We build small positioning units for a large maker of electronics assembly machines. Each unit needs one AC servo motor with an encoder and a holding brake. It turns a screw, pulley or gearhead through a clamp coupling. Some axes stand upright, so the shaft must stay put when the power fails.

Our customer reopens the price every year. This is a middle-priced product: cost matters much, but a returned axis costs us more. We want common bought parts that several sources can supply.

The motor bolts to an aluminium plate, 200 x 200 x 6 mm or larger, in air of up to 40 °C with dust and oil mist. The shaft end and the plugs are sheltered. Other equipment stands close behind, so all leads must leave toward the mounting face.

| Need | Target or limit |
|---|---|
| Volume | 50,000 a year |
| Output | 50 W; 0.16 N m continuous, 0.48 N m peak |
| Speed | 3,000 rpm rated, 5,000 rpm at most |
| Drive | three-phase, 200 V class; 1 A continuous, 3 A peak |
| Holding, power off | at least 0.3 N m; shaft free to turn 4° in all at most |
| Brake supply | 24 V ± 10 %, 0.4 A at most |
| Encoder | 2,500 pulses a turn, index and commutation, 5 V |
| Shaft load, running | 68 N across at mid-length, 58 N along |
| Bearing life | 20,000 h at 3,000 rpm under those loads |
| Mounting | 38 mm square flange, 30 h7 pilot 3 mm high, four M3 screws on a 45 mm circle |
| Shaft | plain, 8 h6, ending 25 mm from the flange |
| Length behind the flange face | 85 mm at most |
| Height, underside to top of lead outlets | 55 mm at most |
| Mass without leads | 0.4 kg at most |
| Pull on each plug's lead | 20 N, none of it reaching a joint |
| Plugs | Mini Universal Mate-N-Lok: 4-way power, 2-way brake, 15-way encoder |

**Design reasoning**

**What the numbers ask**

0.16 N m at 3,000 rpm is 50 W. With 1 A from the drive, the winding must give at least 0.16 N m per ampere. The 38 mm flange sets the body's width, so the main choices are how to use that circle and how to share out the length.

| Choice | Taken | Rejected, and why |
|---|---|---|
| Tie bolts | M2.5, half in the stack's edge, half in the frame | Wholly outside the stack: the holes' inner edges lie at 16.1 mm radius, so the stator shrinks from 35 to 32 mm |
| Stator | twelve single-tooth segments | One-piece ring: its 0.9 mm slot openings leave little room for a winding nozzle |
| Stack | 18 mm | 30 mm, using the length allowed: at about 6.5 g per mm it adds some 80 g and exceeds 0.4 kg |
| Brake | springs shut it, a coil opens it | Permanent-magnet brake: its coil must cancel the magnet, so polarity and heat matter |
| Encoder | disc on the motor's shaft | Unit with its own bearings: two more bearings and a coupling to buy and fit, and more length |

**A short stack, worked hard**

Eight poles run inside twelve teeth. Each tooth carries 78 turns of 0.265 mm wire, and four coils in series make a phase. The bare copper fills 4.3 of 7 mm² per coil side, which an open segment allows. I estimate 66 µWb per tooth. Torque per ampere is then 1.5 × 4 pole pairs × (4 × 78 × 66 µWb) × √2 = 0.17 N m.

The price is heat. One ampere in 0.055 mm² is 18 A/mm², and three phases of 4.8 Ω lose 14 W cold. A few more millimetres of stack would run cooler, but they cost copper, steel and magnet in every motor. The plate must draw this heat off; if the test shows otherwise, the stack must grow.

Sixteen magnets sit in two rows, staggered by 7.5°. Eight poles and twelve teeth cog every 15°, so the rows oppose each other. The air gap is 0.4 mm.

**Shaft and bearings**

The bearing centres are 52.3 mm apart. The side load, 20.2 mm ahead of the front one, puts 94 N on the front bearing and 26 N on the rear. Bending at the 8 mm seat is 68 × 20.2 / 50.3 = 27 MPa; tripled for the run-out groove, 81 MPa, against C45's 250 or so in fatigue.

The front 608 floats against a 30 N wave washer. The rear 626 locates the shaft, so heat lengthens it away from the encoder. The 626 carries 58 + 30 = 88 N of thrust. Its equivalent load is 0.56 × 26 + 1.5 × 88 = 147 N, and 2.34 kN of rating gives about 22,000 h. Its outer ring rests on the housing's lip and is bonded against outward pull.

**A brake in 15 mm**

The brake stands behind the stator as a unit that is tested before it goes in. Six springs press the armature with 57 N onto a floating friction disc. Two faces at 10.6 mm mean radius hold 2 × 57 × 0.0106 × 0.35 = 0.42 N m.

The gap is only 0.1 mm, because a slim coil pulls weakly across more. Spacer, armature and disc are finished to 0.005, 0.01 and 0.02 mm, which keeps the gap within 0.035 mm. The hub's flats are milled and the disc's are broached, as their play becomes free turning of the shaft.

**An encoder that nobody sets**

One chip lights a 625-line disc, reads its reflection and interpolates fourfold: 2,500 pulses. Its gap is 1.5 mm and may be 0.5 mm off, so the board screws straight to machined posts. The disc goes on at any angle. The final test stores that angle in the board's controller, still to be drawn.

**Leads, seams and the pieces**

Two moulded outlets on top send all leads forward. A comb pinches the six power and brake wires behind their grommet, and two lips bite 0.3 mm into the encoder cable's jacket. The earth wire has a loop of slack, so it draws taut last. Seam gaskets are squeezed from 0.5 to 0.4 mm, while metal lands take the bolts' force.

| Pieces | Material | Process, and what it asks |
|---|---|---|
| Front shield, rear housing, encoder cover | aluminium A380 | die cast with draft; seats machined |
| Stator frame | aluminium 6063-T6 | extruded, as its section is constant but for the earth screw's pad, which is milled from a rib; bored |
| Laminations, 432 | electrical steel M400-50A | stamped one tooth a stroke |
| Insulators, outlets, lead clamp | PBT-GF30 V0 | injection moulded |
| Terminal cap | PA6 V0 | injection moulded |
| Shaft | steel C45 | cold formed, turned; seats ground |
| Brake yoke, hub | steel C10C | cold formed; working faces machined |
| Armature, counter plate | steel DC01 | stamped, ground, phosphated |
| Rotor core, brake spacers | steel 11SMnPb30 | turned from bar; spacers ground to length |
| Brake springs | spring steel | coiled from wire |
| Friction disc | phenolic compound (bakelite) | hot pressed, faced, broached |
| Disc hub | aluminium 6061-T6 | turned |
| Connection and encoder boards | FR4 | etched |
| Gaskets | NBR | laser-cut |
| Grommets, lead bush | NBR | moulded |

Bearings, circlip, O-ring, plugs and most screws are common bought parts; the 45 mm tie bolts are longer than M2.5 screws usually come. Magnets, code disc, sensor and wound brake coil are bought to specification. Second sources for these and the tie bolts are still to be found.

**Building and opening it**

1. Wind the segments, close and weld the ring, solder on the connection board and leads, bond on the terminal cap, and varnish.
2. Shrink the hot frame over the stack, with retaining compound, down to its shoulder.
3. Lower the rotor into the front shield, then guide the stator over it.
4. Slip the brake onto its hub by hand; fit the rear bearing and circlip.
5. Fit the housing, tie bolts and brake screws, then disc and encoder board.
6. Thread the leads, close the outlets, crimp the plugs, test, and close the cover.

The encoder is reached by two screws. The brake needs the rear housing off, so it is no quick service part.

**Verdicts**

| Target | Verdict |
|---|---|
| 50,000 a year | processes chosen for it; not costed |
| 0.16 and 0.48 N m at 1 and 3 A | to be tested; estimates are 0.17 and 0.52, a thin margin before saturation; hot magnets' 9 % loss would use it up, so the flux at 100 °C must be worked out and the stack lengthened to suit |
| 5,000 rpm | met by calculation: about 75 V peak between phases, against some 280 V in the drive |
| Continuous duty at 40 °C | to be tested; estimates are 100 °C in the winding and 95 °C at the encoder, whose plug is rated for 105 °C |
| Holding 0.3 N m | met by calculation: 0.42 N m at a friction of 0.35 |
| Free turn 4° | met: 2.0° at the hub at worst, plus up to 1.7° of armature play at general tolerances, is 3.7° |
| Brake supply | current met: 26.4 / 79 = 0.33 A cold, of 0.4 allowed; release when hot at 21.6 V to be tested |
| Encoder | to be tested: chip and disc are specified for 2,500 pulses, index and commutation at 5 V, but the board's controller and line driver are not drawn yet |
| Shaft loads, 20,000 h | to be tested: about 22,000 h by calculation, but some 4 N more from the wave washer would use up that margin, and the grease runs near 95 °C; the washer must be capped at 34 N and a grease for that heat named |
| Flange and shaft interfaces | met: 38 mm flange, 30 h7 pilot 3 mm high, M3 holes on 45 mm, 8 h6 shaft 25 mm out; the notches for the tie bolts' heads interrupt the pilot at four short places |
| Length 85 mm | met: 73 mm |
| Height 55 mm | met: 48.9 mm, over the encoder outlet |
| Mass 0.4 kg | estimated at 0.34 kg; to be weighed |
| Dust and oil mist | to be tested; there is no shaft seal beyond the bearing's own, and if oil gets in, the front shield needs one |
| 20 N on each lead | to be tested; if one slips, the comb's slots or the lips must be tighter |
| Leads forward, given plugs | met: both outlets face forward; plugs have 4, 2 and 15 ways |

The brake has little room for wear: hot and at low voltage it should open a gap of up to about 0.17 mm. It is for holding, not for stopping. Yet a power failure in motion makes it stop the axis: the wear of each such stop must be worked out.

design.py (build123d, millimetres) builds the pieces and their assembly, and ends with product, the parts list, where each made piece names the folder of its shop programs. Its other words: bodies: what moves as one, the first standing still; joins: how the copies of a body hold; joints: a tree, each at 0 in the pose drawn; after: joints that move first; flexible: thin and springy; stops: copies that meet at the end of a range; springs: their two ends; cables: drawn only; order: each copy with the way it comes from, and how far; show: about six seconds of the product at work; stands: false if it is held, hung or bolted down; mounted: what a wall, door or bench holds; carries: the load of its use; yearly: how many are made in a year; spec: the ratings, loads, sizes and flows of such a product; drives: what moves each axis; tolerances: datums, sizes and fits that matter, by piece. Part 1 of 2:

FILE: design.py
"""AC servo motor of the 38 mm frame: 50 W, holding brake, optical encoder, flying leads.

Round pieces are built along their own z, which is the shaft's axis and points rearward; their y is up.
Names that end in _X are places along the shaft, measured rearward from the mounting face.
"""

import functools
import math

from build123d import *


# Outside
FLANGE, FLANGE_T, FLANGE_CORNER = 38, 6, 3
MOUNT_CIRCLE, MOUNT_HOLE = 45, 3.4  # for M3 screws
PILOT_D, PILOT_H = 30, 3  # h7
RECESS_D, RECESS_X, SHAFT_HOLE = 23, 1.5, 10
BODY_R, BODY_L = FLANGE / 2, 73
FLAT_W, SHOULDER_R = 15, 3  # the flat on top, and the shoulders over the tie bolts
FRAME_X, HOUSING_X = 15, 44
GASKET_T, GASKET_GAP = 0.5, 0.4  # as cut, and as squeezed
LAND_D = 36.3  # in each seam a land centres the gasket, sets its gap and takes the bolts' force
SHIELD_L, FRAME_L, HOUSING_L = FRAME_X - GASKET_GAP, HOUSING_X - GASKET_GAP - FRAME_X, BODY_L - HOUSING_X
REAR_ROUND = 1.2
BOLT_R, BOLT_ANGLES, BOLT_D, BOLT_L, BOLT_HOLE, BOLT_THREAD_L = 17.5, (60, 120, 240, 300), 2.5, 45, 2.8, 5.5
NOTCH_W, NOTCH_X, BOLT_WASHER_T = 5.4, 3.5, 0.6
STOCK, LEAD_IN, SLIP = 0.3, 0.3, 0.04  # machining stock, chamfers, and the play of a register
M16, M16_DRILL, M16_HOLE, M2, M2_DRILL, M2_HOLE, M25_DRILL, M3, M3_DRILL = 1.6, 1.25, 1.8, 2, 1.6, 2.2, 2.05, 3, 2.5
SCREW_R = 13  # the circle of the encoder's and cover's screws

# Shaft and bearings
SHAFT_D, SHAFT_OUT, SHAFT_END_X, CENTRE_D = 8, 25, 65.5, 3
COLLAR_D, CORE_SEAT_D, RELIEF_D, HUB_SEAT_D, NECK_D, PRESS = 11, 9, 8.6, 7.5, 7.2, 0.03
BEARING_FIT, RUN_OUT_D = 0.005, 7.8  # the middle of k5; the wheel's run-out between output end and bearing seat
FRONT_BEARING, FRONT_BEARING_X = (8, 22, 7, 12.5), 4.2  # 608: bore, outside, width, inner ring's outside
REAR_BEARING, REAR_BEARING_X = (6, 19, 6, 10.2), 57  # 626, the locating bearing: 22,000 h at 3000 rpm under 68 N across, 58 N along and the preload
WAVE_OD, WAVE_ID, WAVE_T, WAVE_H = 21.6, 17.8, 0.3, 1.2
CIRCLIP_X, CIRCLIP_T, CIRCLIP_GROOVE, CIRCLIP_SLOT = REAR_BEARING_X + REAR_BEARING[2], 0.7, 5.7, 0.8
CIRCLIP_SLOT_X = CIRCLIP_X - (CIRCLIP_SLOT - CIRCLIP_T) / 2
FRONT_BOSS_D, FRONT_BOSS_X = 25, FRONT_BEARING_X + FRONT_BEARING[2]
SKIRT_R, SKIRT_FLOOR_X, COIL_ROOM_R, COIL_ROOM_X = 15.4, 5, 16.25, 11.8
SPIGOT_L, SHIELD_END_X = 1.5, 16.3
FRONT_BORE = 34.4  # the frame's mouth takes the shield's spigot, and its shoulder stops the stack

# Stator
TEETH, SHEETS, END_SHEETS, SHEET_T = 12, 36, 3, 0.5
STACK_X, STACK_L = 16.5, SHEETS * SHEET_T
STATOR_D, STATOR_BORE, SHRINK = 35, 19, 0.05
TOOTH_W, TOOTH_TIP_ANGLE, TOOTH_TIP_T, TOOTH_FOOT, TOOTH_ROOT = 2.6, 12.3, 0.6, 10.55, 15
RIB_AT, RIB_R = 16.5, 0.35
LINER_T, LINER_OVER, FLANK_OVER, WALL = 0.15, 2.3, 0.5, 0.8  # the paper laps the skirts by 1.9, and the flanges by 2.3
SKIRT_L, SKIRT_PLAY = END_SHEETS * SHEET_T - 0.1, 0.02
REBATE, REBATE_W = WALL + SKIRT_PLAY, 5.8  # the end sheets leave room for the insulators' skirts
COIL_FROM, COIL_TO, COIL_BUILD = TOOTH_FOOT + LINER_T, TOOTH_ROOT - LINER_T, (1.2, 2.15)
INSULATOR_H, INNER_FLANGE_W, PIN_DECK, PIN_AT, PIN_D, PIN_L, PIN_SUNK = 3, 4.9, 2.3, (15.6, 2.4), 0.6, 3.4, 1.5
FRONT_FLANGE_W, FRONT_FLANGE_H, FRONT_FLANGE_DRAFT = 7.8, 3.6, 0.5  # the twelve flanges make a wall between the end turns and the earthed shield and tie bolts
BOARD_T = 0.8
LINK_BOARD_X, LINK_BOARD_R, LINK_BOARD_HOLE, LINK_HOLE, BOLT_NOTCH_R = STACK_X + STACK_L + INSULATOR_H, 16.7, 19.6, 0.9, 2.1
PHASE_PADS = ((-1.6, 11.3), (1.4, 11.3), (4.4, 10.9))  # U, V, W, on the board's rear face; the leads' clamp and the varnish keep pull off them
TERMINAL_CAP_R, TERMINAL_CAP_WALL, TERMINAL_CAP_L, PIN_ROOM = 17.45, 0.65, 2.5, 0.5
LEAD_WINDOW, LEAD_WINDOW_TOP = (-3.2, 6), 13.7

# Rotor
POLES, STAGGER, MAGNET_ARC, MAGNET_T, MAGNET_EDGE = 8, 7.5, 42, 2, 1.9
CORE_D, ROTOR_D, BOND = 14, 18.2, 0.02

# Brake: a unit that is built and tested on its own. Its springs press with 57 N, which holds 0.42 N m at a friction of 0.35.
# The coil, warm and at 21.6 V, still opens a gap worn to 0.17
YOKE_D, YOKE_PLAY, YOKE_L, YOKE_BORE, WEB_X, WEB_T = 30.8, 0.12, 9.8, 7.8, REAR_BEARING_X - 0.1, 2.5
YOKE_RELIEF_D, YOKE_RELIEF = 12, 0.3
GROOVE_IN, GROOVE_OUT, GROOVE_L, COIL_WRAP, LEAD_SLOT, LEAD_NOTCH_R, BRAKE_LEAD_R = 7.3, 11.6, 7.4, 0.15, 4.4, 12.4, 13.6
BRAKE_GAP, PLATE_D, ARMATURE_BORE, ARMATURE_T, PLATE_BORE, PLATE_T = 0.1, 30.4, 8.2, 2.4, 18, 1.4
DISC_D, DISC_T, DISC_RELIEF_D, DISC_RELIEF, DISC_COLLAR_D, DISC_COLLAR_L = 23.2, 1.6, 19.2, 0.2, 17, 2.6
HUB_AF, HUB_L, HUB_PLAY, HUB_CHAMFER, HUB_CLEAR, HUB_BOSS_D, HUB_BOSS_L = 12, 6.5, 0.08, 0.4, 0.8, 11.5, 2.5
SPACER_D, SPACER_L, SPACER_PILOT_L = 3.2, DISC_T + ARMATURE_T + BRAKE_GAP, 0.8
YOKE_X = WEB_X - YOKE_L
ARMATURE_X = YOKE_X - BRAKE_GAP - ARMATURE_T
DISC_X = ARMATURE_X - DISC_T
PLATE_X = DISC_X - PLATE_T
HUB_X = ARMATURE_X - HUB_CLEAR - HUB_L
BRAKE_R, BRAKE_TURN = 13.5, 15  # the unit is turned so that its leads rise beside the phases'
SPACER_ANGLES, SPRING_ANGLES, BRAKE_ANGLES = (30, 150, 270), (-9, 9, 111, 129, 231, 249), (60, 165, 285)  # the last are uneven, so that it mounts one way only
BRAKE_MOUNTS = [angle + BRAKE_TURN for angle in BRAKE_ANGLES]
PLATE_THREAD_L, BRAKE_THREAD_L, PAST_THREAD = 5.1, 4.1, 0.9
SPRING_D, SPRING_WIRE, SPRING_FREE, SPRING_COILS, SPRING_POCKET_D, SPRING_POCKET_L = 2.3, 0.4, 9.1, 10, 2.5, 6.5
SPRING_L = SPRING_POCKET_L + BRAKE_GAP

# Encoder: one chip lights the disc and reads its reflection. It bears 0.5 on the gap and 0.3 sideways, so nothing is set by hand
LIP_D, REAR_BOSS_D, DECK_X, RIB_W, DISC_ROOM_D = 16.5, 22.4, 64.1, 5.4, 22
BOARD_ANGLES, COVER_ANGLES, POST_D, POST_FACE_W, POST_FACE_R, POST_FACE_ARC, BOARD_THREAD_L = (30, 210), (150, 330), 4.6, 5, 13.3, 24, 5.8
CODE_X, CODE_D, CODE_BORE, CODE_T, TRACK_R = 64.6, 20, 8, 0.3, 8
CODE_HUB_X, CODE_HUB_END_X, CODE_FLANGE_D, COUNTERSINK_D = 63.9, 66.9, 12, 4.5
SENSOR, SENSOR_T, READ_GAP = 5, 0.9, 1.5
BOARD_X = CODE_X + CODE_T + READ_GAP + SENSOR_T
BOARD_R, BOARD_TOP, BOSS_NOTCH_R = 15.4, 13, 2.8
SOCKET_W, SOCKET_L, SOCKET_H, SOCKET_Y, SOCKET_PINS, SOCKET_PITCH, SOCKET_DEPTH, PLUG_GRIP = 15.5, 4.2, 3.4, 0, 11, 1.25, 2.9, 1.1  # Molex PicoBlade
COVER_D, COVER_T, COVER_WALL, SEAL_GROOVE_D, SEAL_GROOVE_W = 33, 2.6, 1.3, 31.4, 1.2
COVER_X = BODY_L - COVER_T

# Lead outlets; their own x runs along the shaft, and z is up
OUTLET_SCREWS, OUTLET_W, OUTLET_DRAFT, OUTLET_WALL, SADDLE = 15, 20, 2, 1.2, 1
PAD_T, PAD_GAP, STOP_D = 1, 0.8, 3.8  # the outlets' gaskets, free and squeezed, and the stops round the screws
POWER_X, HOOD_FRONT, HOOD_REAR, HOOD_W, HOOD_H, EAR_H = 33.5, -6.5, 9, 12.8, 10, 7.8
MOUTH_W, MOUTH_H, GROMMET_T = 8.6, 8, 1.2
CLAMP_T, CLAMP_PLAY, PINCH = 1.8, 0.05, 0.3  # the leads' clamp, whose slots are narrower than the wires
EARTH_X, EARTH_PAD, EARTH_PAD_H = 34.2, 4.6, 1
WIRE_D, BRAKE_WIRE_D, WIRE_PITCH, WIRE_ROWS = 1.6, 1.3, 2.4, (4.2, 6.4)
POWER_SLOT_X, POWER_SLOT, POWER_SLOT_R, BUSH_H = 39.5, (11.2, 5.2), 1.7, 1.5
SIGNAL_X, SEAT_X, SEAT_R, EAR_L, BARREL_END, BARREL_R, BARREL_ROUND = 62, 58, 18.4, 7, 10.4, 5.5, 4
CABLE_D, CABLE_H, CAP_T, CORE_WIRE_D, SEAL_L = 7, 6, 1.5, 0.6, 4.5
SEAL_D, SEAL_RING_L, JACKET_BITE = 9, 3, 0.3  # the encoder's grommet, free, and how far the outlet's lips press into the jacket
SIGNAL_SLOT_X, SIGNAL_SLOT, SIGNAL_SLOT_R, LINING_L = 67.5, (8.6, 5.4), 1.7, 2.2  # the board's plug passes it end first

# Plugs: Mini Universal Mate-N-Lok
PLUG_PITCH, SILO, PLUG_NOSE, PLUG_L, PLUG_SUNK = 4.14, 3.7, 7.5, 20, 5
SLEEVE_D, SLEEVE_BORE, SLEEVE_BEND, SLEEVE_LEGS, BUNDLE_SPAN = 7.6, 6.2, 8, (30, 25), 16

UP = (Align.CENTER, Align.CENTER, Align.MIN)
DOWN = (Align.CENTER, Align.CENTER, Align.MAX)


def polar(radius, angle):
    return radius * math.cos(math.radians(angle)), radius * math.sin(math.radians(angle))


def spots(radius, angles, z=0):
    return [(*polar(radius, a), z) for a in angles]


def lean(height, angle):
    return height * math.tan(math.radians(angle))


def half_section(*points):
    """A closed profile of (radius, z) points, to be revolved about z."""
    with BuildSketch(Plane.XZ) as section:
        Polygon(*points, align=None)
    return section.sketch


def body_section(z=0, inset=0):
    """The body's outline: round, with flats above and below and a shoulder over each tie bolt."""
    x, y = FLAT_W / 2, BODY_R - SHOULDER_R
    slope = math.degrees(math.atan2(y, x) - math.acos((BODY_R - SHOULDER_R) / math.hypot(x, y)))
    big, small = BODY_R - inset, SHOULDER_R - inset
    foot, knee = Vector(polar(big, slope)), Vector(x, y) + Vector(polar(small, slope))
    with BuildSketch(Plane.XY.offset(z)) as section:
        with BuildLine():
            ThreePointArc((foot.X, -foot.Y), (big, 0), foot)
            for side in (1, -1):
                Line((foot.X, side * foot.Y), (knee.X, side * knee.Y))
                RadiusArc((knee.X, side * knee.Y), (x, side * big), -side * small)
            mirror(about=Plane.YZ)
            for side in (1, -1):
                Line((-x, side * big), (x, side * big))
        make_face()
    return section.sketch


def ring(outside, bore, length):
    with BuildPart() as tube:
        with BuildSketch():
            Circle(outside / 2)
            Circle(bore / 2, mode=Mode.SUBTRACT)
        extrude(amount=length)
    return tube.part


# Housing

@functools.cache
def front_shield_casting():
    end = SHIELD_END_X + STOCK
    with BuildPart() as casting:
        with BuildSketch(Plane.XY.offset(FLANGE_T)):
            RectangleRounded(FLANGE, FLANGE, FLANGE_CORNER)
        extrude(amount=-FLANGE_T - STOCK, taper=1.5)
        extrude(body_section(FLANGE_T, 0.02), amount=FRAME_X + STOCK - FLANGE_T, taper=1)
        with Locations((0, 0, -PILOT_H)):
            Cone(PILOT_D / 2 + STOCK, PILOT_D / 2 + STOCK + 0.1, PILOT_H, align=UP)
        with Locations((0, 0, FRAME_X)):
            Cone(FRONT_BORE / 2 + STOCK + 0.1, FRONT_BORE / 2 + STOCK, end - FRAME_X, align=UP)
        # the recess in front; behind, the bearing's boss and the room round it
        recess = half_section((0, -PILOT_H), (RECESS_D / 2, -PILOT_H), (RECESS_D / 2 - 0.4, RECESS_X), (0, RECESS_X))
        revolve(recess, Axis.Z, mode=Mode.SUBTRACT)
        bore, floor = FRONT_BEARING[1] / 2 - STOCK, FRONT_BEARING_X - WAVE_H + STOCK
        room = half_section((0, RECESS_X), (SHAFT_HOLE / 2 - 0.5, RECESS_X), (SHAFT_HOLE / 2 - STOCK, floor), (bore - 0.4, floor), (bore, FRONT_BOSS_X),
                            (FRONT_BOSS_D / 2, FRONT_BOSS_X), (FRONT_BOSS_D / 2 + 0.35, SKIRT_FLOOR_X), (SKIRT_R - 0.45, SKIRT_FLOOR_X),
                            (SKIRT_R, COIL_ROOM_X + STOCK), (COIL_ROOM_R - STOCK - 0.3, COIL_ROOM_X + STOCK), (COIL_ROOM_R - STOCK, end), (0, end))
        revolve(room, Axis.Z, mode=Mode.SUBTRACT)
        rounds = casting.edges().filter_by(GeomType.CIRCLE)
        fillet([e for e in rounds if abs(e.arc_center.Z - SKIRT_FLOOR_X) < 0.01 or abs(e.arc_center.Z - RECESS_X) < 0.01 and e.radius > SHAFT_HOLE], 0.8)
        rounds = casting.edges().filter_by(GeomType.CIRCLE)  # in the stock, at the pilot's root and the bearing's floor
        fillet([e for e in rounds if abs(e.arc_center.Z - floor) < 0.01 and e.radius > SHAFT_HOLE or abs(e.arc_center.Z + STOCK) < 0.01 and e.radius > SHAFT_HOLE], 0.5)
        # open notches for the heads of the tie bolts
        with BuildSketch(Plane.XY.offset(-PILOT_H - 0.5)):
            for angle in BOLT_ANGLES:
                x, y = polar(BOLT_R, angle)
                with Locations((x, y + math.copysign(4, y))):
                    SlotCenterToCenter(8, NOTCH_W + 2 * lean(NOTCH_X + PILOT_H + 0.5, 2.5), rotation=90)
        extrude(amount=NOTCH_X + PILOT_H + 0.5, taper=2.5, mode=Mode.SUBTRACT)
    return casting.part


def make_front_shield():
    pilot, spigot, bore, end = PILOT_D / 2, (FRONT_BORE - SLIP) / 2, FRONT_BEARING[1] / 2, SHIELD_END_X
    with BuildPart() as shield:
        add(front_shield_casting())
        # mounting face and pilot
        revolve(half_section((pilot - 1.4, -PILOT_H - 1), (pilot, -PILOT_H + 0.4), (pilot, 0), (FLANGE, 0), (FLANGE, -PILOT_H - 1)), Axis.Z, mode=Mode.SUBTRACT)
        # the gasket's step, land and spigot
        revolve(half_section((FLANGE, SHIELD_L), (LAND_D / 2, SHIELD_L), (LAND_D / 2, FRAME_X), (spigot, FRAME_X), (spigot, end - LEAD_IN), (spigot - LEAD_IN, end),
                             (0, end), (0, end + 1), (FLANGE, end + 1)), Axis.Z, mode=Mode.SUBTRACT)
        # room for the end turns, and the bearing's seat
        floor = FRONT_BEARING_X - WAVE_H
        revolve(half_section((0, 0), (SHAFT_HOLE / 2, 0), (SHAFT_HOLE / 2, floor), (bore, floor), (bore, FRONT_BOSS_X - LEAD_IN), (bore + 0.6, FRONT_BOSS_X + LEAD_IN),
                             (bore + 0.6, COIL_ROOM_X), (COIL_ROOM_R, COIL_ROOM_X), (COIL_ROOM_R, end + 1), (0, end + 1)), Axis.Z, mode=Mode.SUBTRACT)
        with PolarLocations(MOUNT_CIRCLE / 2, 4, 45):
            Cylinder(MOUNT_HOLE / 2, FLANGE_T, align=UP, mode=Mode.SUBTRACT)
        with Locations(*spots(BOLT_R, BOLT_ANGLES, NOTCH_X - 1)):
            Cylinder(BOLT_HOLE / 2, FRAME_X, align=UP, mode=Mode.SUBTRACT)
    return shield.part


def frame_section(bore=STATOR_D):
    with BuildSketch() as section:
        add(body_section())
        Circle(bore / 2, mode=Mode.SUBTRACT)
        with Locations(*spots(BOLT_R, BOLT_ANGLES)):
            Circle(BOLT_HOLE / 2, mode=Mode.SUBTRACT)
    return section.sketch


OUTLET_THREADS = [(-OUTLET_SCREWS / 2, POWER_X), (0, EARTH_X), (OUTLET_SCREWS / 2, POWER_X)]


def make_stator_frame():
    top = Plane((0, BODY_R, -FRAME_X), x_dir=(1, 0, 0), z_dir=(0, -1, 0))
    bore, shoulder, end = STATOR_D / 2, STACK_X - FRAME_X, FRAME_L + GASKET_GAP
    with BuildPart() as frame:
        extrude(frame_section(FRONT_BORE), amount=end)
        # the stack's bore with its shoulder and lead-in, and the rear gasket's step
        revolve(half_section((0, shoulder), (bore, shoulder), (bore, end - LEAD_IN), (bore + LEAD_IN, end), (0, end)), Axis.Z, mode=Mode.SUBTRACT)
        revolve(half_section((LAND_D / 2, FRAME_L), (FLANGE, FRAME_L), (FLANGE, end), (LAND_D / 2, end)), Axis.Z, mode=Mode.SUBTRACT)
        with Locations((0, BODY_R, EARTH_X - FRAME_X)):  # the earth screw's pad
            Box(EARTH_PAD, EARTH_PAD_H, EARTH_PAD, align=(Align.CENTER, Align.MIN, Align.CENTER))
        with BuildSketch(top.offset(-EARTH_PAD_H)):  # the leads' slot, and M2 threads for outlet and earth
            with Locations((0, POWER_SLOT_X)):
                RectangleRounded(*POWER_SLOT, POWER_SLOT_R)
            with Locations(*OUTLET_THREADS):
                Circle(M2 / 2)
        extrude(amount=5 + EARTH_PAD_H, mode=Mode.SUBTRACT)
    return frame.part


def make_seam_gasket():
    with BuildPart() as gasket:
        extrude(frame_section(LAND_D + 0.1), amount=GASKET_T)
    return gasket.part


@functools.cache
def rear_housing_casting():
    web, floor, deck, ledge = WEB_X - HOUSING_X, WEB_X + WEB_T - HOUSING_X, DECK_X - HOUSING_X, COVER_X - HOUSING_X
    nose, seat = -SPIGOT_L - STOCK, CIRCLIP_X - HOUSING_X - STOCK
    with BuildPart() as room:  # the encoder's room, round the bearing's boss and two crossed ribs
        with Locations((0, 0, floor)):
            Cone(COVER_D / 2 - STOCK - lean(HOUSING_L - floor, 2), COVER_D / 2 - STOCK, HOUSING_L - floor, align=UP)
        with BuildSketch(Plane.XY.offset(floor)) as ribs:
            Circle(REAR_BOSS_D / 2)
            for angle in (BOARD_ANGLES[0], COVER_ANGLES[0]):
                Rectangle(FLANGE, RIB_W, rotation=angle)
            fillet([v for v in ribs.vertices() if math.hypot(v.X, v.Y) < SCREW_R], 1)
        extrude(amount=deck + STOCK - floor, taper=3, mode=Mode.SUBTRACT)
        fillet(room.faces().group_by(Axis.Z)[0].edges(), 0.5)
        for angles, top in ((BOARD_ANGLES, BOARD_X - HOUSING_X), (COVER_ANGLES, ledge)):  # the posts of board and cover
            with BuildSketch(Plane.XY.offset(deck + STOCK)):
                for angle in angles:
                    with Locations(polar(SCREW_R + 2.5, angle)):
                        SlotCenterToCenter(5, POST_D, rotation=angle)
            extrude(amount=top - deck, taper=2, mode=Mode.SUBTRACT)
    with BuildPart() as casting:
        extrude(body_section(-STOCK), amount=HOUSING_L + STOCK, taper=0.75)
        fillet(casting.faces().sort_by(Axis.Z)[-1].edges(), REAR_ROUND)
        with Locations((0, 0, nose)):
            Cone(STATOR_D / 2 + STOCK, STATOR_D / 2 + STOCK + 0.1, SPIGOT_L, align=UP)
        add(room.part, mode=Mode.SUBTRACT)
        pocket, bore, lip = YOKE_D / 2 - 0.25, REAR_BEARING[1] / 2 - 0.25, LIP_D / 2 - STOCK
        revolve(half_section((0, nose), (pocket, nose), (pocket - 0.5, web - STOCK), (bore, web - STOCK), (bore - 0.35, seat), (lip, seat), (lip - 0.2, deck + STOCK), (0, deck + STOCK)), Axis.Z, mode=Mode.SUBTRACT)
    return casting.part


def make_rear_housing():
    web, deck, ledge, seat = WEB_X - HOUSING_X, DECK_X - HOUSING_X, COVER_X - HOUSING_X, CIRCLIP_X - HOUSING_X
    spigot, pocket, bore, lip, mouth = (STATOR_D - SLIP) / 2, YOKE_D / 2, (REAR_BEARING[1] + BOND) / 2, LIP_D / 2, COVER_D / 2
    top = Plane((0, SEAT_R, -HOUSING_X), x_dir=(1, 0, 0), z_dir=(0, -1, 0))
    with BuildPart() as housing:
        add(rear_housing_casting())
        # seam face, spigot, and the seats of yoke and bearing
        revolve(half_section((0, -3), (FLANGE, -3), (FLANGE, 0), (spigot, 0), (spigot, LEAD_IN - SPIGOT_L), (spigot - LEAD_IN, -SPIGOT_L), (pocket + LEAD_IN, -SPIGOT_L), (pocket, LEAD_IN - SPIGOT_L),
                             (pocket, web), (bore + LEAD_IN, web), (bore, web + LEAD_IN), (bore, seat), (lip, seat), (lip, deck + 1), (0, deck + 1)), Axis.Z, mode=Mode.SUBTRACT)
        # the seats of the encoder's board and cover, and room for the disc
        with BuildSketch(Plane.XY.offset(BOARD_X - HOUSING_X)):
            for angle in BOARD_ANGLES:
                SlotArc(Edge.make_circle(POST_FACE_R, start_angle=angle - POST_FACE_ARC / 2, end_angle=angle + POST_FACE_ARC / 2), POST_FACE_W)
        extrude(amount=1, mode=Mode.SUBTRACT)
        with Locations((0, 0, deck)):
            Cylinder(DISC_ROOM_D / 2, HOUSING_L, align=UP, mode=Mode.SUBTRACT)
        revolve(half_section((0, ledge), (mouth, ledge), (mouth, HOUSING_L - LEAD_IN), (mouth + 2 * LEAD_IN, HOUSING_L + LEAD_IN), (0, HOUSING_L + LEAD_IN)), Axis.Z, mode=Mode.SUBTRACT)
        with Locations(*spots(BOLT_R, BOLT_ANGLES)):
            Cylinder(1.5, SPIGOT_L, align=DOWN, mode=Mode.SUBTRACT)
            Cylinder(BOLT_D / 2, BOLT_THREAD_L, align=UP, mode=Mode.SUBTRACT)
            Cylinder(M25_DRILL / 2, BOLT_THREAD_L + 1.2, align=UP, mode=Mode.SUBTRACT)
        with Locations(*spots(BRAKE_R, BRAKE_MOUNTS, web)):
            Cylinder(M16_HOLE / 2, WEB_T, align=UP, mode=Mode.SUBTRACT)
        with Locations(*spots(SCREW_R, BOARD_ANGLES, BOARD_X - HOUSING_X)):
            Cylinder(M2 / 2, BOARD_THREAD_L, align=DOWN, mode=Mode.SUBTRACT)
            Cylinder(M2_DRILL / 2, BOARD_THREAD_L + 1, align=DOWN, mode=Mode.SUBTRACT)
        with Locations(*spots(SCREW_R, COVER_ANGLES, ledge)):
            Cylinder(M2 / 2, 4.4, align=DOWN, mode=Mode.SUBTRACT)
            Cylinder(M2_DRILL / 2, 5.4, align=DOWN, mode=Mode.SUBTRACT)
        # the encoder outlet's flat, slot and threads
        with Locations((0, SEAT_R, SEAT_X - HOUSING_X)):
            Box(FLANGE, 2, HOUSING_L, align=(Align.CENTER, Align.MIN, Align.MIN), mode=Mode.SUBTRACT)
        with BuildSketch(top):
            with Locations((0, SIGNAL_SLOT_X)):
                RectangleRounded(*SIGNAL_SLOT, SIGNAL_SLOT_R)
            with Locations(*[(k * OUTLET_SCREWS / 2, SIGNAL_X) for k in (-1, 1)]):
                Circle(M2 / 2)
        extrude(amount=5.6, mode=Mode.SUBTRACT)
    return housing.part


@functools.cache
def encoder_cover_casting():
    rim = COVER_D / 2 + STOCK
    with BuildPart() as casting:
        Cone(rim + 0.15, rim, COVER_T, align=UP)
        with BuildSketch() as dish:
            Circle(14.6)
            for angle in COVER_ANGLES:
                with Locations(polar(SCREW_R + 2, angle)):
                    SlotCenterToCenter(4, POST_D + 0.6, rotation=angle, mode=Mode.SUBTRACT)
            fillet(dish.vertices().filter_by(lambda v: math.hypot(v.X, v.Y) > 14), 1)
        extrude(amount=COVER_T - COVER_WALL, taper=10, mode=Mode.SUBTRACT)
    return casting.part


def make_encoder_cover():
    rim, root, land = (COVER_D - 2 * SLIP) / 2, SEAL_GROOVE_D / 2, (COVER_T - SEAL_GROOVE_W) / 2
    with BuildPart() as cover:
        add(encoder_cover_casting())
        revolve(half_section((rim - 0.1, 0), (rim, 0.1), (rim, land), (root, land), (root, COVER_T - land), (rim, COVER_T - land), (rim, COVER_T), (BODY_R, COVER_T), (BODY_R, 0)), Axis.Z, mode=Mode.SUBTRACT)
        with Locations(*spots(SCREW_R, COVER_ANGLES, COVER_T)):  # tapped M3: the M2 screws pass, and two M3 screws jack the cover out of its O-ring's grip
            CounterSinkHole(M3 / 2, COUNTERSINK_D / 2, COVER_T, 90)
    return cover.part


# Stator: twelve single-tooth segments; each piece lies with its tooth along x

def lamination_outline(end=False):
    """An end sheet has no tips, and its tooth and yoke stand back by the rebate."""
    half, bore, outer, neck = 180 / TEETH, STATOR_BORE / 2, (STATOR_D + SHRINK) / 2, TOOTH_W / 2 - REBATE
    tip = math.degrees(math.asin(neck / bore)) if end else TOOTH_TIP_ANGLE
    if end:
        flank = [(TOOTH_ROOT + REBATE, neck), (TOOTH_ROOT + REBATE, REBATE_W / 2), (TOOTH_ROOT, REBATE_W / 2)]
    else:
        flank = [polar(bore + TOOTH_TIP_T, tip), (TOOTH_FOOT, TOOTH_W / 2), (TOOTH_ROOT, TOOTH_W / 2)]
    with BuildSketch() as outline:
        with BuildLine():
            Polyline(polar(bore, tip), *flank, (TOOTH_ROOT, lean(TOOTH_ROOT, half)), polar(outer, half))
            mirror(about=Plane.XZ)
            CenterArc((0, 0), bore, -tip, 2 * tip)
            CenterArc((0, 0), outer, -half, 2 * half)
        make_face()
        if end:
            fillet([v for v in outline.vertices() if v.X > TOOTH_ROOT and abs(v.Y) < TOOTH_W / 2], REBATE)
        with Locations(polar(RIB_AT, half)):
            Circle(RIB_R)
        with Locations(polar(RIB_AT, -half)):
            Circle(RIB_R + 0.02, mode=Mode.SUBTRACT)
        with Locations((BOLT_R, 0)):
            Circle(BOLT_HOLE / 2, mode=Mode.SUBTRACT)
    return outline.sketch


def make_lamination():
    with BuildPart() as lamination:
        extrude(lamination_outline(), amount=SHEET_T)
    return lamination.part


def make_end_lamination():
    with BuildPart() as lamination:
        extrude(lamination_outline(end=True), amount=SHEET_T)
    return lamination.part


def insulator(outer, width, deck, taper=0):
    """A saddle for the end turn between two flanges; the outer one reaches the radius outer and the height deck. Two skirts reach into the slots, and locate it on its tooth."""
    inner, neck, back = TOOTH_FOOT - WALL, TOOTH_W / 2 - REBATE + SKIRT_PLAY, TOOTH_ROOT + REBATE - SKIRT_PLAY
    with BuildPart() as cap:
        with Locations((inner, 0, 0)):
            Box(TOOTH_ROOT + lean(deck, taper) - inner, TOOTH_W, WALL, align=(Align.MIN, Align.CENTER, Align.MIN))
            fillet(cap.edges().filter_by(Axis.X).group_by(Axis.Z)[-1], 0.35)
            Box(WALL, INNER_FLANGE_W, INSULATOR_H, align=(Align.MIN, Align.CENTER, Align.MIN))
        with BuildSketch():
            with Locations((TOOTH_ROOT, 0)):
                Rectangle(4, width, align=(Align.MIN, Align.CENTER))
            Circle(outer, mode=Mode.INTERSECT)
        extrude(amount=deck, taper=taper)
        with BuildSketch() as skirt:
            Polygon((inner, neck), (back, neck), (back, REBATE_W / 2 - SKIRT_PLAY), (TOOTH_ROOT, REBATE_W / 2 - SKIRT_PLAY), (TOOTH_ROOT, TOOTH_W / 2), (TOOTH_FOOT, TOOTH_W / 2),
                    (TOOTH_FOOT, INNER_FLANGE_W / 2), (inner, INNER_FLANGE_W / 2), align=None)
            fillet(skirt.vertices().group_by(Axis.Y)[0].sort_by(Axis.X)[-1], WALL)
            mirror(about=Plane.XZ)
        extrude(amount=-SKIRT_L)
    return cap.part


FRONT_FLANGE_R = COIL_ROOM_R - 0.25


def make_front_insulator():
    return insulator(FRONT_FLANGE_R, FRONT_FLANGE_W, FRONT_FLANGE_H, FRONT_FLANGE_DRAFT)


def make_rear_insulator():
    with BuildPart() as cap:
        add(insulator(LINK_BOARD_R, 7.2, PIN_DECK))
        with Locations((TOOTH_ROOT, 0, 0)):  # the board's rest
            Box(1, 2.8, INSULATOR_H, align=(Align.MIN, Align.CENTER, Align.MIN))
        with Locations((BOLT_R, 0, 0)):
            Cylinder(BOLT_NOTCH_R, INSULATOR_H, align=UP, mode=Mode.SUBTRACT)
        with Locations(*[(PIN_AT[0], side * PIN_AT[1], PIN_DECK) for side in (1, -1)]):
            Cylinder(PIN_D / 2, PIN_SUNK, align=DOWN, mode=Mode.SUBTRACT)
    return cap.part


def make_slot_liner():
    """It lies open while the tooth is wound, and is then folded round the coil's side, so that it also parts the phases; its lapped seam is drawn shut"""
    side, middle = TOOTH_W / 2, [(x, lean(x, 180 / TEETH) - 0.03) for x in (TOOTH_ROOT, TOOTH_FOOT)]
    with BuildPart() as liner:
        with BuildSketch():
            room = Polygon((TOOTH_FOOT, side), (TOOTH_ROOT, side), *middle, align=None)
            offset(room, -LINER_T, mode=Mode.SUBTRACT)
        extrude(amount=STACK_L / 2 + LINER_OVER, both=True)
        with Locations(*[((COIL_FROM + COIL_TO) / 2, side, way * (STACK_L / 2 + FLANK_OVER + LINER_OVER / 2)) for way in (1, -1)]):  # notches where the wire turns over the saddles
            Box(COIL_TO - COIL_FROM, 2 * LINER_T, LINER_OVER, mode=Mode.SUBTRACT)
    return liner.part


def make_coil():
    wide, long, wrap = TOOTH_W + 2 * LINER_T, STACK_L + 2 * WALL, STACK_L / 2 + PIN_DECK + 0.05
    with BuildPart() as coil:
        for x, build in zip((COIL_FROM, COIL_TO), COIL_BUILD):
            with BuildSketch(Plane.YZ.offset(x)):
                RectangleRounded(wide + 2 * build, long + 2 * build, 0.5 + build)
        loft(ruled=True)
        with BuildSketch(Plane.YZ):
            RectangleRounded(wide, long, 0.5)
        extrude(amount=TOOTH_ROOT, mode=Mode.SUBTRACT)
        with BuildSketch(Plane.XY.offset(wrap)):  # both ends, wrapped round their pins
            with Locations(*[(PIN_AT[0], side * PIN_AT[1]) for side in (1, -1)]):
                Circle(PIN_D / 2 + 0.27)
                Rectangle(2, 0.27, align=(Align.MAX, Align.CENTER))
                Circle(PIN_D / 2, mode=Mode.SUBTRACT)
        extrude(amount=0.5)
    return coil.part


def make_coil_pin():
    with BuildPart() as pin:
        Cylinder(PIN_D / 2, PIN_L, align=UP)
        chamfer(pin.edges().group_by(Axis.Z)[-1], 0.2)
    return pin.part


def coil_pins():
    """The start and the end pin of each coil."""
    return [[tuple(Vector(PIN_AT[0], side * PIN_AT[1]).rotate(Axis.Z, k * 360 / TEETH))[:2] for side in (-1, 1)] for k in range(TEETH)]


def make_connection_board():
    with BuildPart() as board:
        with BuildSketch():
            Circle(LINK_BOARD_R)
            Circle(LINK_BOARD_HOLE / 2, mode=Mode.SUBTRACT)
            with Locations(*spots(BOLT_R, BOLT_ANGLES)):
                Circle(BOLT_NOTCH_R, mode=Mode.SUBTRACT)
            with Locations(*[pin for pair in coil_pins() for pin in pair]):
                Circle(LINK_HOLE / 2, mode=Mode.SUBTRACT)
        extrude(amount=BOARD_T)
    return board.part


def terminal_cap_outline(z, inset):
    with BuildSketch(Plane.XY.offset(z)) as outline:
        Circle(TERMINAL_CAP_R - inset)
        with Locations(*spots(BOLT_R, BOLT_ANGLES)):
            Circle(BOLT_NOTCH_R - 0.1 - TERMINAL_CAP_WALL + inset, mode=Mode.SUBTRACT)
    return outline.sketch


def make_terminal_cap():
    """It stands on the connection board, and shuts the coils' pins off from frame, tie bolts, leads and the brake's dust."""
    with BuildPart() as cap:
        extrude(terminal_cap_outline(-TERMINAL_CAP_L, 0), amount=TERMINAL_CAP_L + PIN_ROOM + WALL, taper=0.5)
        extrude(terminal_cap_outline(-TERMINAL_CAP_L, TERMINAL_CAP_WALL), amount=TERMINAL_CAP_L + PIN_ROOM, mode=Mode.SUBTRACT)
        Cylinder(LINK_BOARD_HOLE / 2 + WALL, PIN_ROOM, align=UP)
        with BuildSketch():
            Circle(LINK_BOARD_HOLE / 2)
            with Locations((sum(LEAD_WINDOW) / 2, LEAD_WINDOW_TOP)):
                RectangleRounded(LEAD_WINDOW[1] - LEAD_WINDOW[0], 8, WALL, align=(Align.CENTER, Align.MAX))
        extrude(amount=PIN_ROOM + WALL, mode=Mode.SUBTRACT)
    return cap.part


# Rotor

def shaft_steps():
    """Diameter and rear end of each step, from the tip rearward."""
    return [(SHAFT_D, FRONT_BEARING_X), (FRONT_BEARING[0] + BEARING_FIT, FRONT_BOSS_X), (COLLAR_D, STACK_X), (CORE_SEAT_D + PRESS, STACK_X + STACK_L), (RELIEF_D, HUB_X), (HUB_SEAT_D + PRESS, HUB_X + HUB_L),
            (NECK_D, REAR_BEARING_X), (REAR_BEARING[0] + BEARING_FIT, SHAFT_END_X)]


def make_shaft():
    steps = shaft_steps()
    points = [(0, -SHAFT_OUT), (SHAFT_D / 2 - 0.5, -SHAFT_OUT), (SHAFT_D / 2, 0.5 - SHAFT_OUT)]
    for (d, z), (after, _) in zip(steps, steps[1:]):
        points += [(d / 2, z), (after / 2, z)]
    points += [(steps[-1][0] / 2, SHAFT_END_X - LEAD_IN), (steps[-1][0] / 2 - LEAD_IN, SHAFT_END_X), (0, SHAFT_END_X)]
    with BuildPart() as shaft:
        revolve(half_section(*points), Axis.Z)
        with Locations((0, 0, -SHAFT_OUT)):
            Cone(CENTRE_D / 2, 0, CENTRE_D / 2 / lean(1, 30), align=UP, mode=Mode.SUBTRACT)
        with Locations((0, 0, CIRCLIP_SLOT_X)):
            add(ring(SHAFT_D, CIRCLIP_GROOVE, CIRCLIP_SLOT), mode=Mode.SUBTRACT)
        with Locations((0, 0, FRONT_BEARING_X - CIRCLIP_SLOT)):
            add(ring(COLLAR_D, RUN_OUT_D, CIRCLIP_SLOT), mode=Mode.SUBTRACT)
        with Locations((0, 0, SHAFT_END_X)):  # the disc hub's thread
            Cone(0, CENTRE_D / 2, CENTRE_D / 2 / lean(1, 30), align=DOWN, mode=Mode.SUBTRACT)
            Cylinder(M2 / 2, 5.6, align=DOWN, mode=Mode.SUBTRACT)
            Cylinder(M2_DRILL / 2, 6.6, align=DOWN, mode=Mode.SUBTRACT)
    return shaft.part


def make_rotor_core():
    with BuildPart() as core:
        add(ring(CORE_D, CORE_SEAT_D, STACK_L))
        chamfer(core.edges().filter_by(GeomType.CIRCLE).filter_by(lambda e: e.radius < CORE_D / 2 - 1), LEAD_IN)
    return core.part


def make_magnet():
    seat, half = CORE_D / 2 + BOND, MAGNET_ARC / 2
    with BuildPart() as magnet:
        with BuildSketch():
            with BuildLine():
                CenterArc((0, 0), seat, -half, MAGNET_ARC)
                ThreePointArc(polar(seat + MAGNET_EDGE, -half), (CORE_D / 2 + MAGNET_T, 0), polar(seat + MAGNET_EDGE, half))
                for angle in (half, -half):
                    Line(polar(seat, angle), polar(seat + MAGNET_EDGE, angle))
            make_face()
        extrude(amount=STACK_L / 2)
    return magnet.part


def make_magnet_band():
    return ring(ROTOR_D, CORE_D + 2 * MAGNET_T - BOND, STACK_L)


def inner_ring(bore, outside, width, shoulder):
    with BuildPart() as race:
        add(ring(shoulder, bore, width))
        with Locations((0, 0, width / 2)):
            Torus((bore + outside) / 4, (outside - bore) / 7 + BOND, mode=Mode.SUBTRACT)
    return race.part


def outer_ring(bore, outside, width, shoulder):
    """The outer ring with its row of balls and its two sunk seals."""
    land = outside / 2 - (outside - bore) / 10
    with BuildPart() as race:
        revolve(half_section((shoulder / 2 + 0.25, 0.3), (land, 0.3), (land, 0), (outside / 2 - 0.2, 0), (outside / 2, 0.2), (outside / 2, width - 0.2), (outside / 2 - 0.2, width),
                             (land, width), (land, width - 0.3), (shoulder / 2 + 0.25, width - 0.3)), Axis.Z)
        with Locations((0, 0, width / 2)):
            Torus((bore + outside) / 4, (outside - bore) / 7)
    return race.part


def make_front_inner_ring():
    return inner_ring(*FRONT_BEARING)


def make_front_outer_ring():
    return outer_ring(*FRONT_BEARING)


def make_rear_inner_ring():
    return inner_ring(*REAR_BEARING)


def make_rear_outer_ring():
    return outer_ring(*REAR_BEARING)


def make_wave_washer():
    wave = (WAVE_H - WAVE_T) / 2
    rims = [Edge.make_spline([(*polar(d / 2, a), wave + polar(wave, 3 * a)[0]) for a in range(0, 360, 10)], periodic=True) for d in (WAVE_ID, WAVE_OD)]
    with BuildPart() as washer:
        extrude(Face.make_surface_from_curves(*rims), amount=WAVE_T, dir=(0, 0, 1))
    return washer.part


def make_circlip():  # DIN 471, 6 x 0.7
    inner, back, lug, lug_w, gap = CIRCLIP_GROOVE / 2, 1.3, 2.7, 2.4, 1.5
    across = (gap + lug_w) / 2
    with BuildPart() as clip:
        with BuildSketch():
            with Locations((0, 0.2 * back)):
                Circle(inner + 0.8 * back)
            with Locations((-across, -0.6 * inner), (across, -0.6 * inner)):
                Rectangle(lug_w, inner + lug, align=(Align.CENTER, Align.MAX))
            Circle(inner + lug, mode=Mode.INTERSECT)
            Circle(inner, mode=Mode.SUBTRACT)
            Rectangle(gap, inner + 2 * lug, align=(Align.CENTER, Align.MAX), mode=Mode.SUBTRACT)
            with Locations((-across, -3.9), (across, -3.9)):
                Circle(0.6, mode=Mode.SUBTRACT)
        extrude(amount=CIRCLIP_T)
    return clip.part


# Brake

def make_brake_yoke():
    outside, bore, relief = (YOKE_D - YOKE_PLAY) / 2, YOKE_BORE / 2, YOKE_RELIEF_D / 2
    with BuildPart() as yoke:
        revolve(half_section((bore, 0), (GROOVE_IN, 0), (GROOVE_IN, GROOVE_L), (GROOVE_OUT, GROOVE_L), (GROOVE_OUT, 0), (outside, 0), (outside, YOKE_L - 0.5), (outside - 0.5, YOKE_L),
                             (relief, YOKE_L), (relief - YOKE_RELIEF, YOKE_L - YOKE_RELIEF), (bore, YOKE_L - YOKE_RELIEF)), Axis.Z)
        with Locations((0, BRAKE_R, 0)):
            Box(LEAD_SLOT, 6, GROOVE_L / 2, align=UP, mode=Mode.SUBTRACT)
        with Locations(*spots(BRAKE_R, SPRING_ANGLES)):
            Cylinder(SPRING_POCKET_D / 2, SPRING_POCKET_L, align=UP, mode=Mode.SUBTRACT)
        with Locations(*spots(BRAKE_R, SPACER_ANGLES)):  # the spacers' pilots, and the plate's screws
            Cylinder(SPRING_POCKET_D / 2, SPACER_PILOT_L + 0.2, align=UP, mode=Mode.SUBTRACT)
            Cylinder(M16 / 2, PLATE_THREAD_L, align=UP, mode=Mode.SUBTRACT)
            Cylinder(M16_DRILL / 2, PLATE_THREAD_L + PAST_THREAD, align=UP, mode=Mode.SUBTRACT)
        with Locations(*spots(BRAKE_R, BRAKE_ANGLES, YOKE_L)):
            Cylinder(M16 / 2, BRAKE_THREAD_L, align=DOWN, mode=Mode.SUBTRACT)
            Cylinder(M16_DRILL / 2, BRAKE_THREAD_L + PAST_THREAD, align=DOWN, mode=Mode.SUBTRACT)
    return yoke.part


def make_brake_coil():
    """Self-bonded wire, 4 x 7.1 in section, in a wrap of tape; its ends are spliced to the leads and potted in the yoke's slot."""
    return ring(2 * (GROOVE_OUT - 0.05), 2 * (GROOVE_IN + 0.05), GROOVE_L - COIL_WRAP)


def make_brake_spring():
    return ring(SPRING_D, SPRING_D - 2 * SPRING_WIRE, SPRING_L)


def brake_plate_outline(bore, spacers=()):
    """A ring with a notch for the coil's leads, and one for each spacer that guides it."""
    with BuildSketch() as outline:
        Circle(PLATE_D / 2)
        with Locations((0, LEAD_NOTCH_R)):
            RectangleRounded(LEAD_SLOT, 6, 1.2, align=(Align.CENTER, Align.MIN), mode=Mode.SUBTRACT)
        for angle in spacers:
            with Locations(polar(BRAKE_R + 2, angle)):
                SlotCenterToCenter(4, SPACER_D + 0.2, rotation=angle, mode=Mode.SUBTRACT)
        fillet(outline.vertices().filter_by(lambda v: math.hypot(v.X, v.Y) > PLATE_D / 2 - 0.1 and abs(v.Y) > 0.1), 0.8)
        Circle(bore / 2, mode=Mode.SUBTRACT)
    return outline.sketch


def make_brake_armature():
    with BuildPart() as armature:
        extrude(brake_plate_outline(ARMATURE_BORE, SPACER_ANGLES), amount=ARMATURE_T)
    return armature.part


def make_counter_plate():
    with BuildPart() as plate:
        extrude(brake_plate_outline(PLATE_BORE), amount=PLATE_T)
        with Locations(*spots(BRAKE_R, SPACER_ANGLES)):
            Cylinder(M16_HOLE / 2, PLATE_T, align=UP, mode=Mode.SUBTRACT)
    return plate.part


SPACER_PILOT_D, SPACER_BORE = SPRING_POCKET_D - SLIP, M16 + 0.1


def make_brake_spacer():
    bore, pilot, end = SPACER_BORE / 2, SPACER_PILOT_D / 2, SPACER_L + SPACER_PILOT_L
    with BuildPart() as spacer:
        revolve(half_section((bore, 0), (SPACER_D / 2, 0), (SPACER_D / 2, SPACER_L), (pilot, SPACER_L), (pilot, end - 0.2), (pilot - 0.2, end), (bore, end)), Axis.Z)
    return spacer.part


def make_friction_disc():
    """Its collar reaches forward through the counter plate, for a long grip on the hub."""
    rim, step, collar, flat = DISC_D / 2, DISC_RELIEF_D / 2, DISC_COLLAR_D / 2, (HUB_AF + HUB_PLAY) / 2
    with BuildPart() as disc:
        revolve(half_section((0, -DISC_COLLAR_L), (collar - 0.1, -DISC_COLLAR_L), (collar, DISC_RELIEF), (step - DISC_RELIEF, DISC_RELIEF), (step, 0), (rim, 0), (rim, DISC_T), (step, DISC_T),
                             (step - DISC_RELIEF, DISC_T - DISC_RELIEF), (0, DISC_T - DISC_RELIEF)), Axis.Z)
        with BuildSketch(Plane.XY.offset(-DISC_COLLAR_L)):
            RegularPolygon(flat, 6, major_radius=False)
        extrude(amount=DISC_COLLAR_L + DISC_T, mode=Mode.SUBTRACT)
        with BuildSketch(Plane.XY.offset(-DISC_COLLAR_L)):  # the lead-in
            RegularPolygon(flat + LEAD_IN, 6, major_radius=False)
        extrude(amount=2 * LEAD_IN, taper=45, mode=Mode.SUBTRACT)
    return disc.part


def make_brake_hub():
    corner, bore = HUB_AF / 2 + 1, HUB_SEAT_D / 2
    with BuildPart() as hub:
        with BuildSketch():
            RegularPolygon(HUB_AF / 2, 6, major_radius=False)
        extrude(amount=HUB_L)
        revolve(half_section((bore + LEAD_IN, 0), (HUB_BOSS_D / 2, 0), (HUB_BOSS_D / 2, HUB_BOSS_L), (corner, HUB_BOSS_L), (corner, HUB_L - HUB_CHAMFER), (HUB_AF / 2 - 0.2, HUB_L),
                             (bore, HUB_L), (bore, LEAD_IN)), Axis.Z, mode=Mode.INTERSECT)
    return hub.part


# Encoder

def make_disc_hub():
    bore, pilot, deep, seat, end = REAR_BEARING[0] / 2 + 0.01, CODE_BORE / 2 - BOND, SHAFT_END_X - CODE_HUB_X, CODE_X - CODE_HUB_X, CODE_HUB_END_X - CODE_HUB_X
    with BuildPart() as hub:
        revolve(half_section((bore + LEAD_IN, 0), (CODE_FLANGE_D / 2, 0), (CODE_FLANGE_D / 2, seat), (pilot, seat), (pilot, end - LEAD_IN), (pilot - LEAD_IN, end),
                             (0, end), (0, deep), (bore, deep), (bore, LEAD_IN)), Axis.Z)
        with Locations((0, 0, end)):
            CounterSinkHole(M2_HOLE / 2, COUNTERSINK_D / 2, end, 90)
    return hub.part


def make_code_disc():
    return ring(CODE_D, CODE_BORE, CODE_T)


def make_encoder_sensor():
    with BuildPart() as chip:
        Box(SENSOR, SENSOR, SENSOR_T, align=DOWN)
    return chip.part


def encoder_board_outline():
    with BuildSketch() as outline:
        Circle(BOARD_R)
        with Locations((0, BOARD_TOP)):
            Rectangle(2 * BOARD_R, BOARD_R, align=(Align.CENTER, Align.MIN), mode=Mode.SUBTRACT)
        for angle in COVER_ANGLES:
            with Locations(polar(SCREW_R + 2, angle)):
                SlotCenterToCenter(4, 2 * BOSS_NOTCH_R, rotation=angle, mode=Mode.SUBTRACT)
    return outline.sketch


def make_encoder_board():
    with BuildPart() as board:
        extrude(encoder_board_outline(), amount=BOARD_T)
        with Locations(*spots(SCREW_R, BOARD_ANGLES)):
            Cylinder(M2_HOLE / 2, BOARD_T, align=UP, mode=Mode.SUBTRACT)
    return board.part


def make_board_socket():
    with BuildPart() as socket:
        Box(SOCKET_W, SOCKET_L, SOCKET_H, align=(Align.CENTER, Align.MIN, Align.MIN))
        with Locations((0, SOCKET_L - SOCKET_DEPTH, 0.4)):  # off centre, so that the plug goes in one way only
            Box(SOCKET_W - 1.2, SOCKET_L, 2.4, align=(Align.CENTER, Align.MIN, Align.MIN), mode=Mode.SUBTRACT)
    return socket.part


def make_board_plug():
    with BuildPart() as plug:
        with Locations((0, SOCKET_L - SOCKET_DEPTH, 0.4 - PRESS / 2)):
            Box(SOCKET_W - 1.2 + PRESS, SOCKET_DEPTH, 2.4 + PRESS, align=(Align.CENTER, Align.MIN, Align.MIN))
        with Locations((0, SOCKET_L, 0.1)):
            Box(SOCKET_W, PLUG_GRIP, SOCKET_H - 0.2, align=(Align.CENTER, Align.MIN, Align.MIN))
    return plug.part


# Lead outlets

def arch(x0, x1, width, height, radius, z=0):
    """A drafted block from x0 to x1, with its two long top edges rounded."""
    with BuildPart() as block:
        with BuildSketch(Plane.XY.offset(z)):
            with Locations(((x0 + x1) / 2, 0)):
                Rectangle(x1 - x0, width)
        extrude(amount=height - z, taper=OUTLET_DRAFT)
        fillet(block.edges().filter_by(Axis.X).group_by(Axis.Z)[-1], radius)
    return block.part


def body_under(top):
    """The motor's body as an outlet meets it, when the outlet's seat lies top above the axis."""
    with BuildPart() as body:
        with BuildSketch(Plane.YZ.offset(-FLANGE / 2)):
            with Locations((0, -top)):
                add(body_section())
            Rectangle(2 * FLANGE, 2 * FLANGE, align=(Align.CENTER, Align.MAX), mode=Mode.INTERSECT)
        extrude(amount=FLANGE)
    return body.part


HOOD_IN = HOOD_FRONT + OUTLET_WALL
GROMMET_AT = HOOD_IN + 0.2
CLAMP_AT = GROMMET_AT + GROMMET_T
ROOM_W, HOOD_RELIEF_W = HOOD_W - 2 * OUTLET_WALL, HOOD_W + 0.6


def make_power_outlet():
    with BuildPart() as hood:
        add(arch(HOOD_FRONT, HOOD_REAR, HOOD_W, HOOD_H, 4.6))
        fillet([e for e in hood.faces().sort_by(Axis.X)[-1].edges() if e.center().Z > 1], 1.2)
        with BuildSketch(Plane.XY.offset(-SADDLE)):
            RectangleRounded(5.8, OUTLET_W + 0.4, 2)
        extrude(amount=EAR_H + SADDLE, taper=OUTLET_DRAFT)
        add(body_under(BODY_R), mode=Mode.SUBTRACT)
        Box(FLANGE, HOOD_RELIEF_W, PAD_GAP, align=UP, mode=Mode.SUBTRACT)  # the rim lies on the bush's flange, and the ears on the frame
        add(arch(HOOD_IN, HOOD_REAR - OUTLET_WALL, ROOM_W, HOOD_H - OUTLET_WALL, 3.4), mode=Mode.SUBTRACT)
        add(arch(HOOD_FRONT - 1, HOOD_IN + 1, MOUTH_W, MOUTH_H, 2.8), mode=Mode.SUBTRACT)
        for side in (1, -1):  # two ribs behind the leads' clamp
            with BuildSketch(Plane.XY.offset(PAD_GAP)):
                with Locations((CLAMP_AT + CLAMP_T + CLAMP_PLAY + 0.5, side * (ROOM_W / 2 - 0.4))):
                    Rectangle(1, 1)
            extrude(amount=7.5 - PAD_GAP)
        with Locations(*[(0, side * OUTLET_SCREWS / 2, -SADDLE) for side in (1, -1)]):
            Cone(M2_HOLE / 2, M2_HOLE / 2 + 0.1, EAR_H + SADDLE, align=UP, mode=Mode.SUBTRACT)
    return hood.part

def grommet_holes():
    """Across, height and diameter of the leads U, V, W, brake, brake, earth."""
    return [(k * WIRE_PITCH, WIRE_ROWS[1], WIRE_D) for k in (-1, 0, 1)] + [(k * WIRE_PITCH, WIRE_ROWS[0], BRAKE_WIRE_D if k < 1 else WIRE_D) for k in (-1, 0, 1)]


def make_power_grommet():
    with BuildPart() as grommet:  # z runs from the flange's front rearward, and y is up
        for width, height, radius, length, over in ((MOUTH_W, MOUTH_H, 2.8, -OUTLET_WALL, 0.1), (ROOM_W, HOOD_H - OUTLET_WALL, 3.4, GROMMET_T, 0.35)):
            with BuildSketch() as outline:
                with Locations((0, PAD_GAP)):
                    Trapezoid(width + 2 * over, height - PAD_GAP + over, 90 - OUTLET_DRAFT, align=(Align.CENTER, Align.MIN))
                fillet(outline.vertices().group_by(Axis.Y)[-1], radius + over)
            extrude(amount=length)
        for x, y, d in grommet_holes():
            with Locations((x, y)):
                Cylinder(d / 2, 4 * GROMMET_T, mode=Mode.SUBTRACT)
    return grommet.part


def make_lead_clamp():
    """A comb that is pushed up over the leads and pinches each; a pull on them goes through the grommet's flange into the hood. It lies as the grommet does."""
    with BuildPart() as clamp:
        with BuildSketch() as outline:
            with Locations((0, PAD_GAP)):
                Trapezoid(ROOM_W - 4 * CLAMP_PLAY, HOOD_H - OUTLET_WALL - PAD_GAP - 2 * CLAMP_PLAY, 90 - OUTLET_DRAFT, align=(Align.CENTER, Align.MIN))
            fillet(outline.vertices().group_by(Axis.Y)[-1], 3.4)
            for x, y, d in grommet_holes():
                with Locations((x, y - d / 2)):
                    SlotOverall(HOOD_H, d - PINCH, rotation=90, align=(Align.MIN, Align.CENTER), mode=Mode.SUBTRACT)
        extrude(amount=CLAMP_T)
    return clamp.part


def make_lead_bush():  # it lines the slot in the frame, and its flange seals the hood
    slot = (POWER_SLOT_X - POWER_X, 0)
    with BuildPart() as bush:
        with BuildSketch():
            with Locations(((HOOD_FRONT + HOOD_REAR) / 2, 0)):
                RectangleRounded(HOOD_REAR - HOOD_FRONT - 0.1, HOOD_W - 0.2, 0.8)
            with Locations((EARTH_X - POWER_X + EARTH_PAD / 2, 0)):
                RectangleRounded(EARTH_PAD + 0.3, EARTH_PAD + 2, 0.8, align=(Align.MAX, Align.CENTER), mode=Mode.SUBTRACT)
        extrude(amount=PAD_T)
        with BuildSketch():
            with Locations(slot):
                RectangleRounded(POWER_SLOT[1] + 0.2, POWER_SLOT[0] + 0.2, POWER_SLOT_R + 0.1)
        extrude(amount=-BUSH_H)
        with BuildSketch(Plane.XY.offset(PAD_T)):
            with Locations(slot):
                RectangleRounded(POWER_SLOT[1] - 2 * WALL, POWER_SLOT[0] - 2 * WALL, POWER_SLOT_R - WALL)
        extrude(amount=-PAD_T - BUSH_H, mode=Mode.SUBTRACT)
    return bush.part


def barrel_outline(z=0, grow=0):
    with BuildSketch(Plane.XY.offset(z)) as outline:
        with Locations((BARREL_END / 2, 0)):
            Rectangle(BARREL_END + 2 * grow, 2 * (BARREL_R + grow))
        fillet(outline.vertices().group_by(Axis.X)[-1], BARREL_ROUND + grow)
    return outline.sketch


def ears_outline(z=0, grow=0):
    with BuildSketch(Plane.XY.offset(z)) as outline:
        RectangleRounded(EAR_L + 2 * grow, OUTLET_W + 2 * grow, 1.5 + grow)
    return outline.sketch


def barrel_room(z):
    """The cable's way through the encoder outlet, about an axis at the height z: a lip that clamps the jacket, the grommet's seat, a second such lip, and the cores' room."""
    lip, seat, x = CABLE_D / 2 - JACKET_BITE, CABLE_D / 2 + 0.8, -EAR_L / 2
    with BuildPart() as room:
        with BuildSketch(Plane.XY.offset(z)) as section:
            Polygon((x - 1, 0), (BARREL_END - OUTLET_WALL, 0), (BARREL_END - OUTLET_WALL, seat), (x + SEAL_L + 2.1, seat), (x + SEAL_L + 2.05, lip), (x + SEAL_L + 1.15, lip),
                    (x + SEAL_L + 1.1, seat), (x + 1.1, seat), (x + 1.05, lip), (x - 1, lip), align=None)
            fillet(section.vertices().group_by(Axis.X)[-1].sort_by(Axis.Y)[-1], BARREL_ROUND - OUTLET_WALL)
        revolve(axis=Axis((0, 0, z), (1, 0, 0)))
    return room.part


BASE_H = CABLE_H - PAD_GAP / 2
WELL_X = SEAL_L - EAR_L / 2 + 2.1


def well_outline(z=0, grow=0):
    with BuildSketch(Plane.XY.offset(z)) as outline:
        with Locations(((WELL_X + BARREL_END - OUTLET_WALL) / 2, 0)):
            Rectangle(BARREL_END - OUTLET_WALL - WELL_X + 2 * grow, CABLE_D + 1.6 + 2 * grow)
        fillet(outline.vertices().group_by(Axis.X)[-1], BARREL_ROUND - OUTLET_WALL + grow)
    return outline.sketch


def signal_slot(z=0, grow=0):
    with BuildSketch(Plane.XY.offset(z)) as outline:
        with Locations((SIGNAL_SLOT_X - SIGNAL_X, 0)):
            RectangleRounded(SIGNAL_SLOT[1] + 2 * grow, SIGNAL_SLOT[0] + 2 * grow, SIGNAL_SLOT_R + grow)
    return outline.sketch


def foot_relief():
    """The room of the gasket under the barrel"""
    with BuildPart() as room:
        with Locations((SIGNAL_SLOT_X - SIGNAL_X - SIGNAL_SLOT[1] / 2 - OUTLET_WALL - 0.3, 0)):
            Box(BARREL_END, 2 * BARREL_R + 0.8, PAD_GAP, align=(Align.MIN, Align.CENTER, Align.MIN))
    return room.part


def make_encoder_outlet_base():
    with BuildPart() as base:
        extrude(ears_outline(-SADDLE / 2, lean(BASE_H + SADDLE / 2, 1)), amount=BASE_H + SADDLE / 2, taper=1)
        loft([barrel_outline(0, lean(BASE_H, 1)), barrel_outline(BASE_H)], ruled=True)
        add(body_under(SEAT_R), mode=Mode.SUBTRACT)
        add(barrel_room(CABLE_H), mode=Mode.SUBTRACT)
        add(foot_relief(), mode=Mode.SUBTRACT)
        loft([well_outline(PAD_GAP + WALL, 0.02), well_outline(BASE_H, 0.12)], ruled=True, mode=Mode.SUBTRACT)
        for grow, top, mode in ((-0.1, PAD_GAP, Mode.ADD), (-0.1 - WALL, PAD_GAP + WALL, Mode.SUBTRACT)):  # a collar lines the slot in the housing
            extrude(signal_slot(top, grow), amount=-top - LINING_L, mode=mode)
        with Locations(*[(0, side * OUTLET_SCREWS / 2, BASE_H) for side in (1, -1)]):  # the cap's stops
            Cylinder(STOP_D / 2, PAD_GAP, align=UP)
        with Locations(*[(0, side * OUTLET_SCREWS / 2, -SADDLE) for side in (1, -1)]):
            Cone(M2_HOLE / 2, M2_HOLE / 2 + 0.05, BASE_H + PAD_GAP + SADDLE, align=UP, mode=Mode.SUBTRACT)
    return base.part


def make_foot_gasket():
    with BuildPart() as gasket:
        extrude(signal_slot(grow=OUTLET_WALL), amount=PAD_T)
        extrude(signal_slot(grow=-0.05), amount=PAD_T, mode=Mode.SUBTRACT)
    return gasket.part
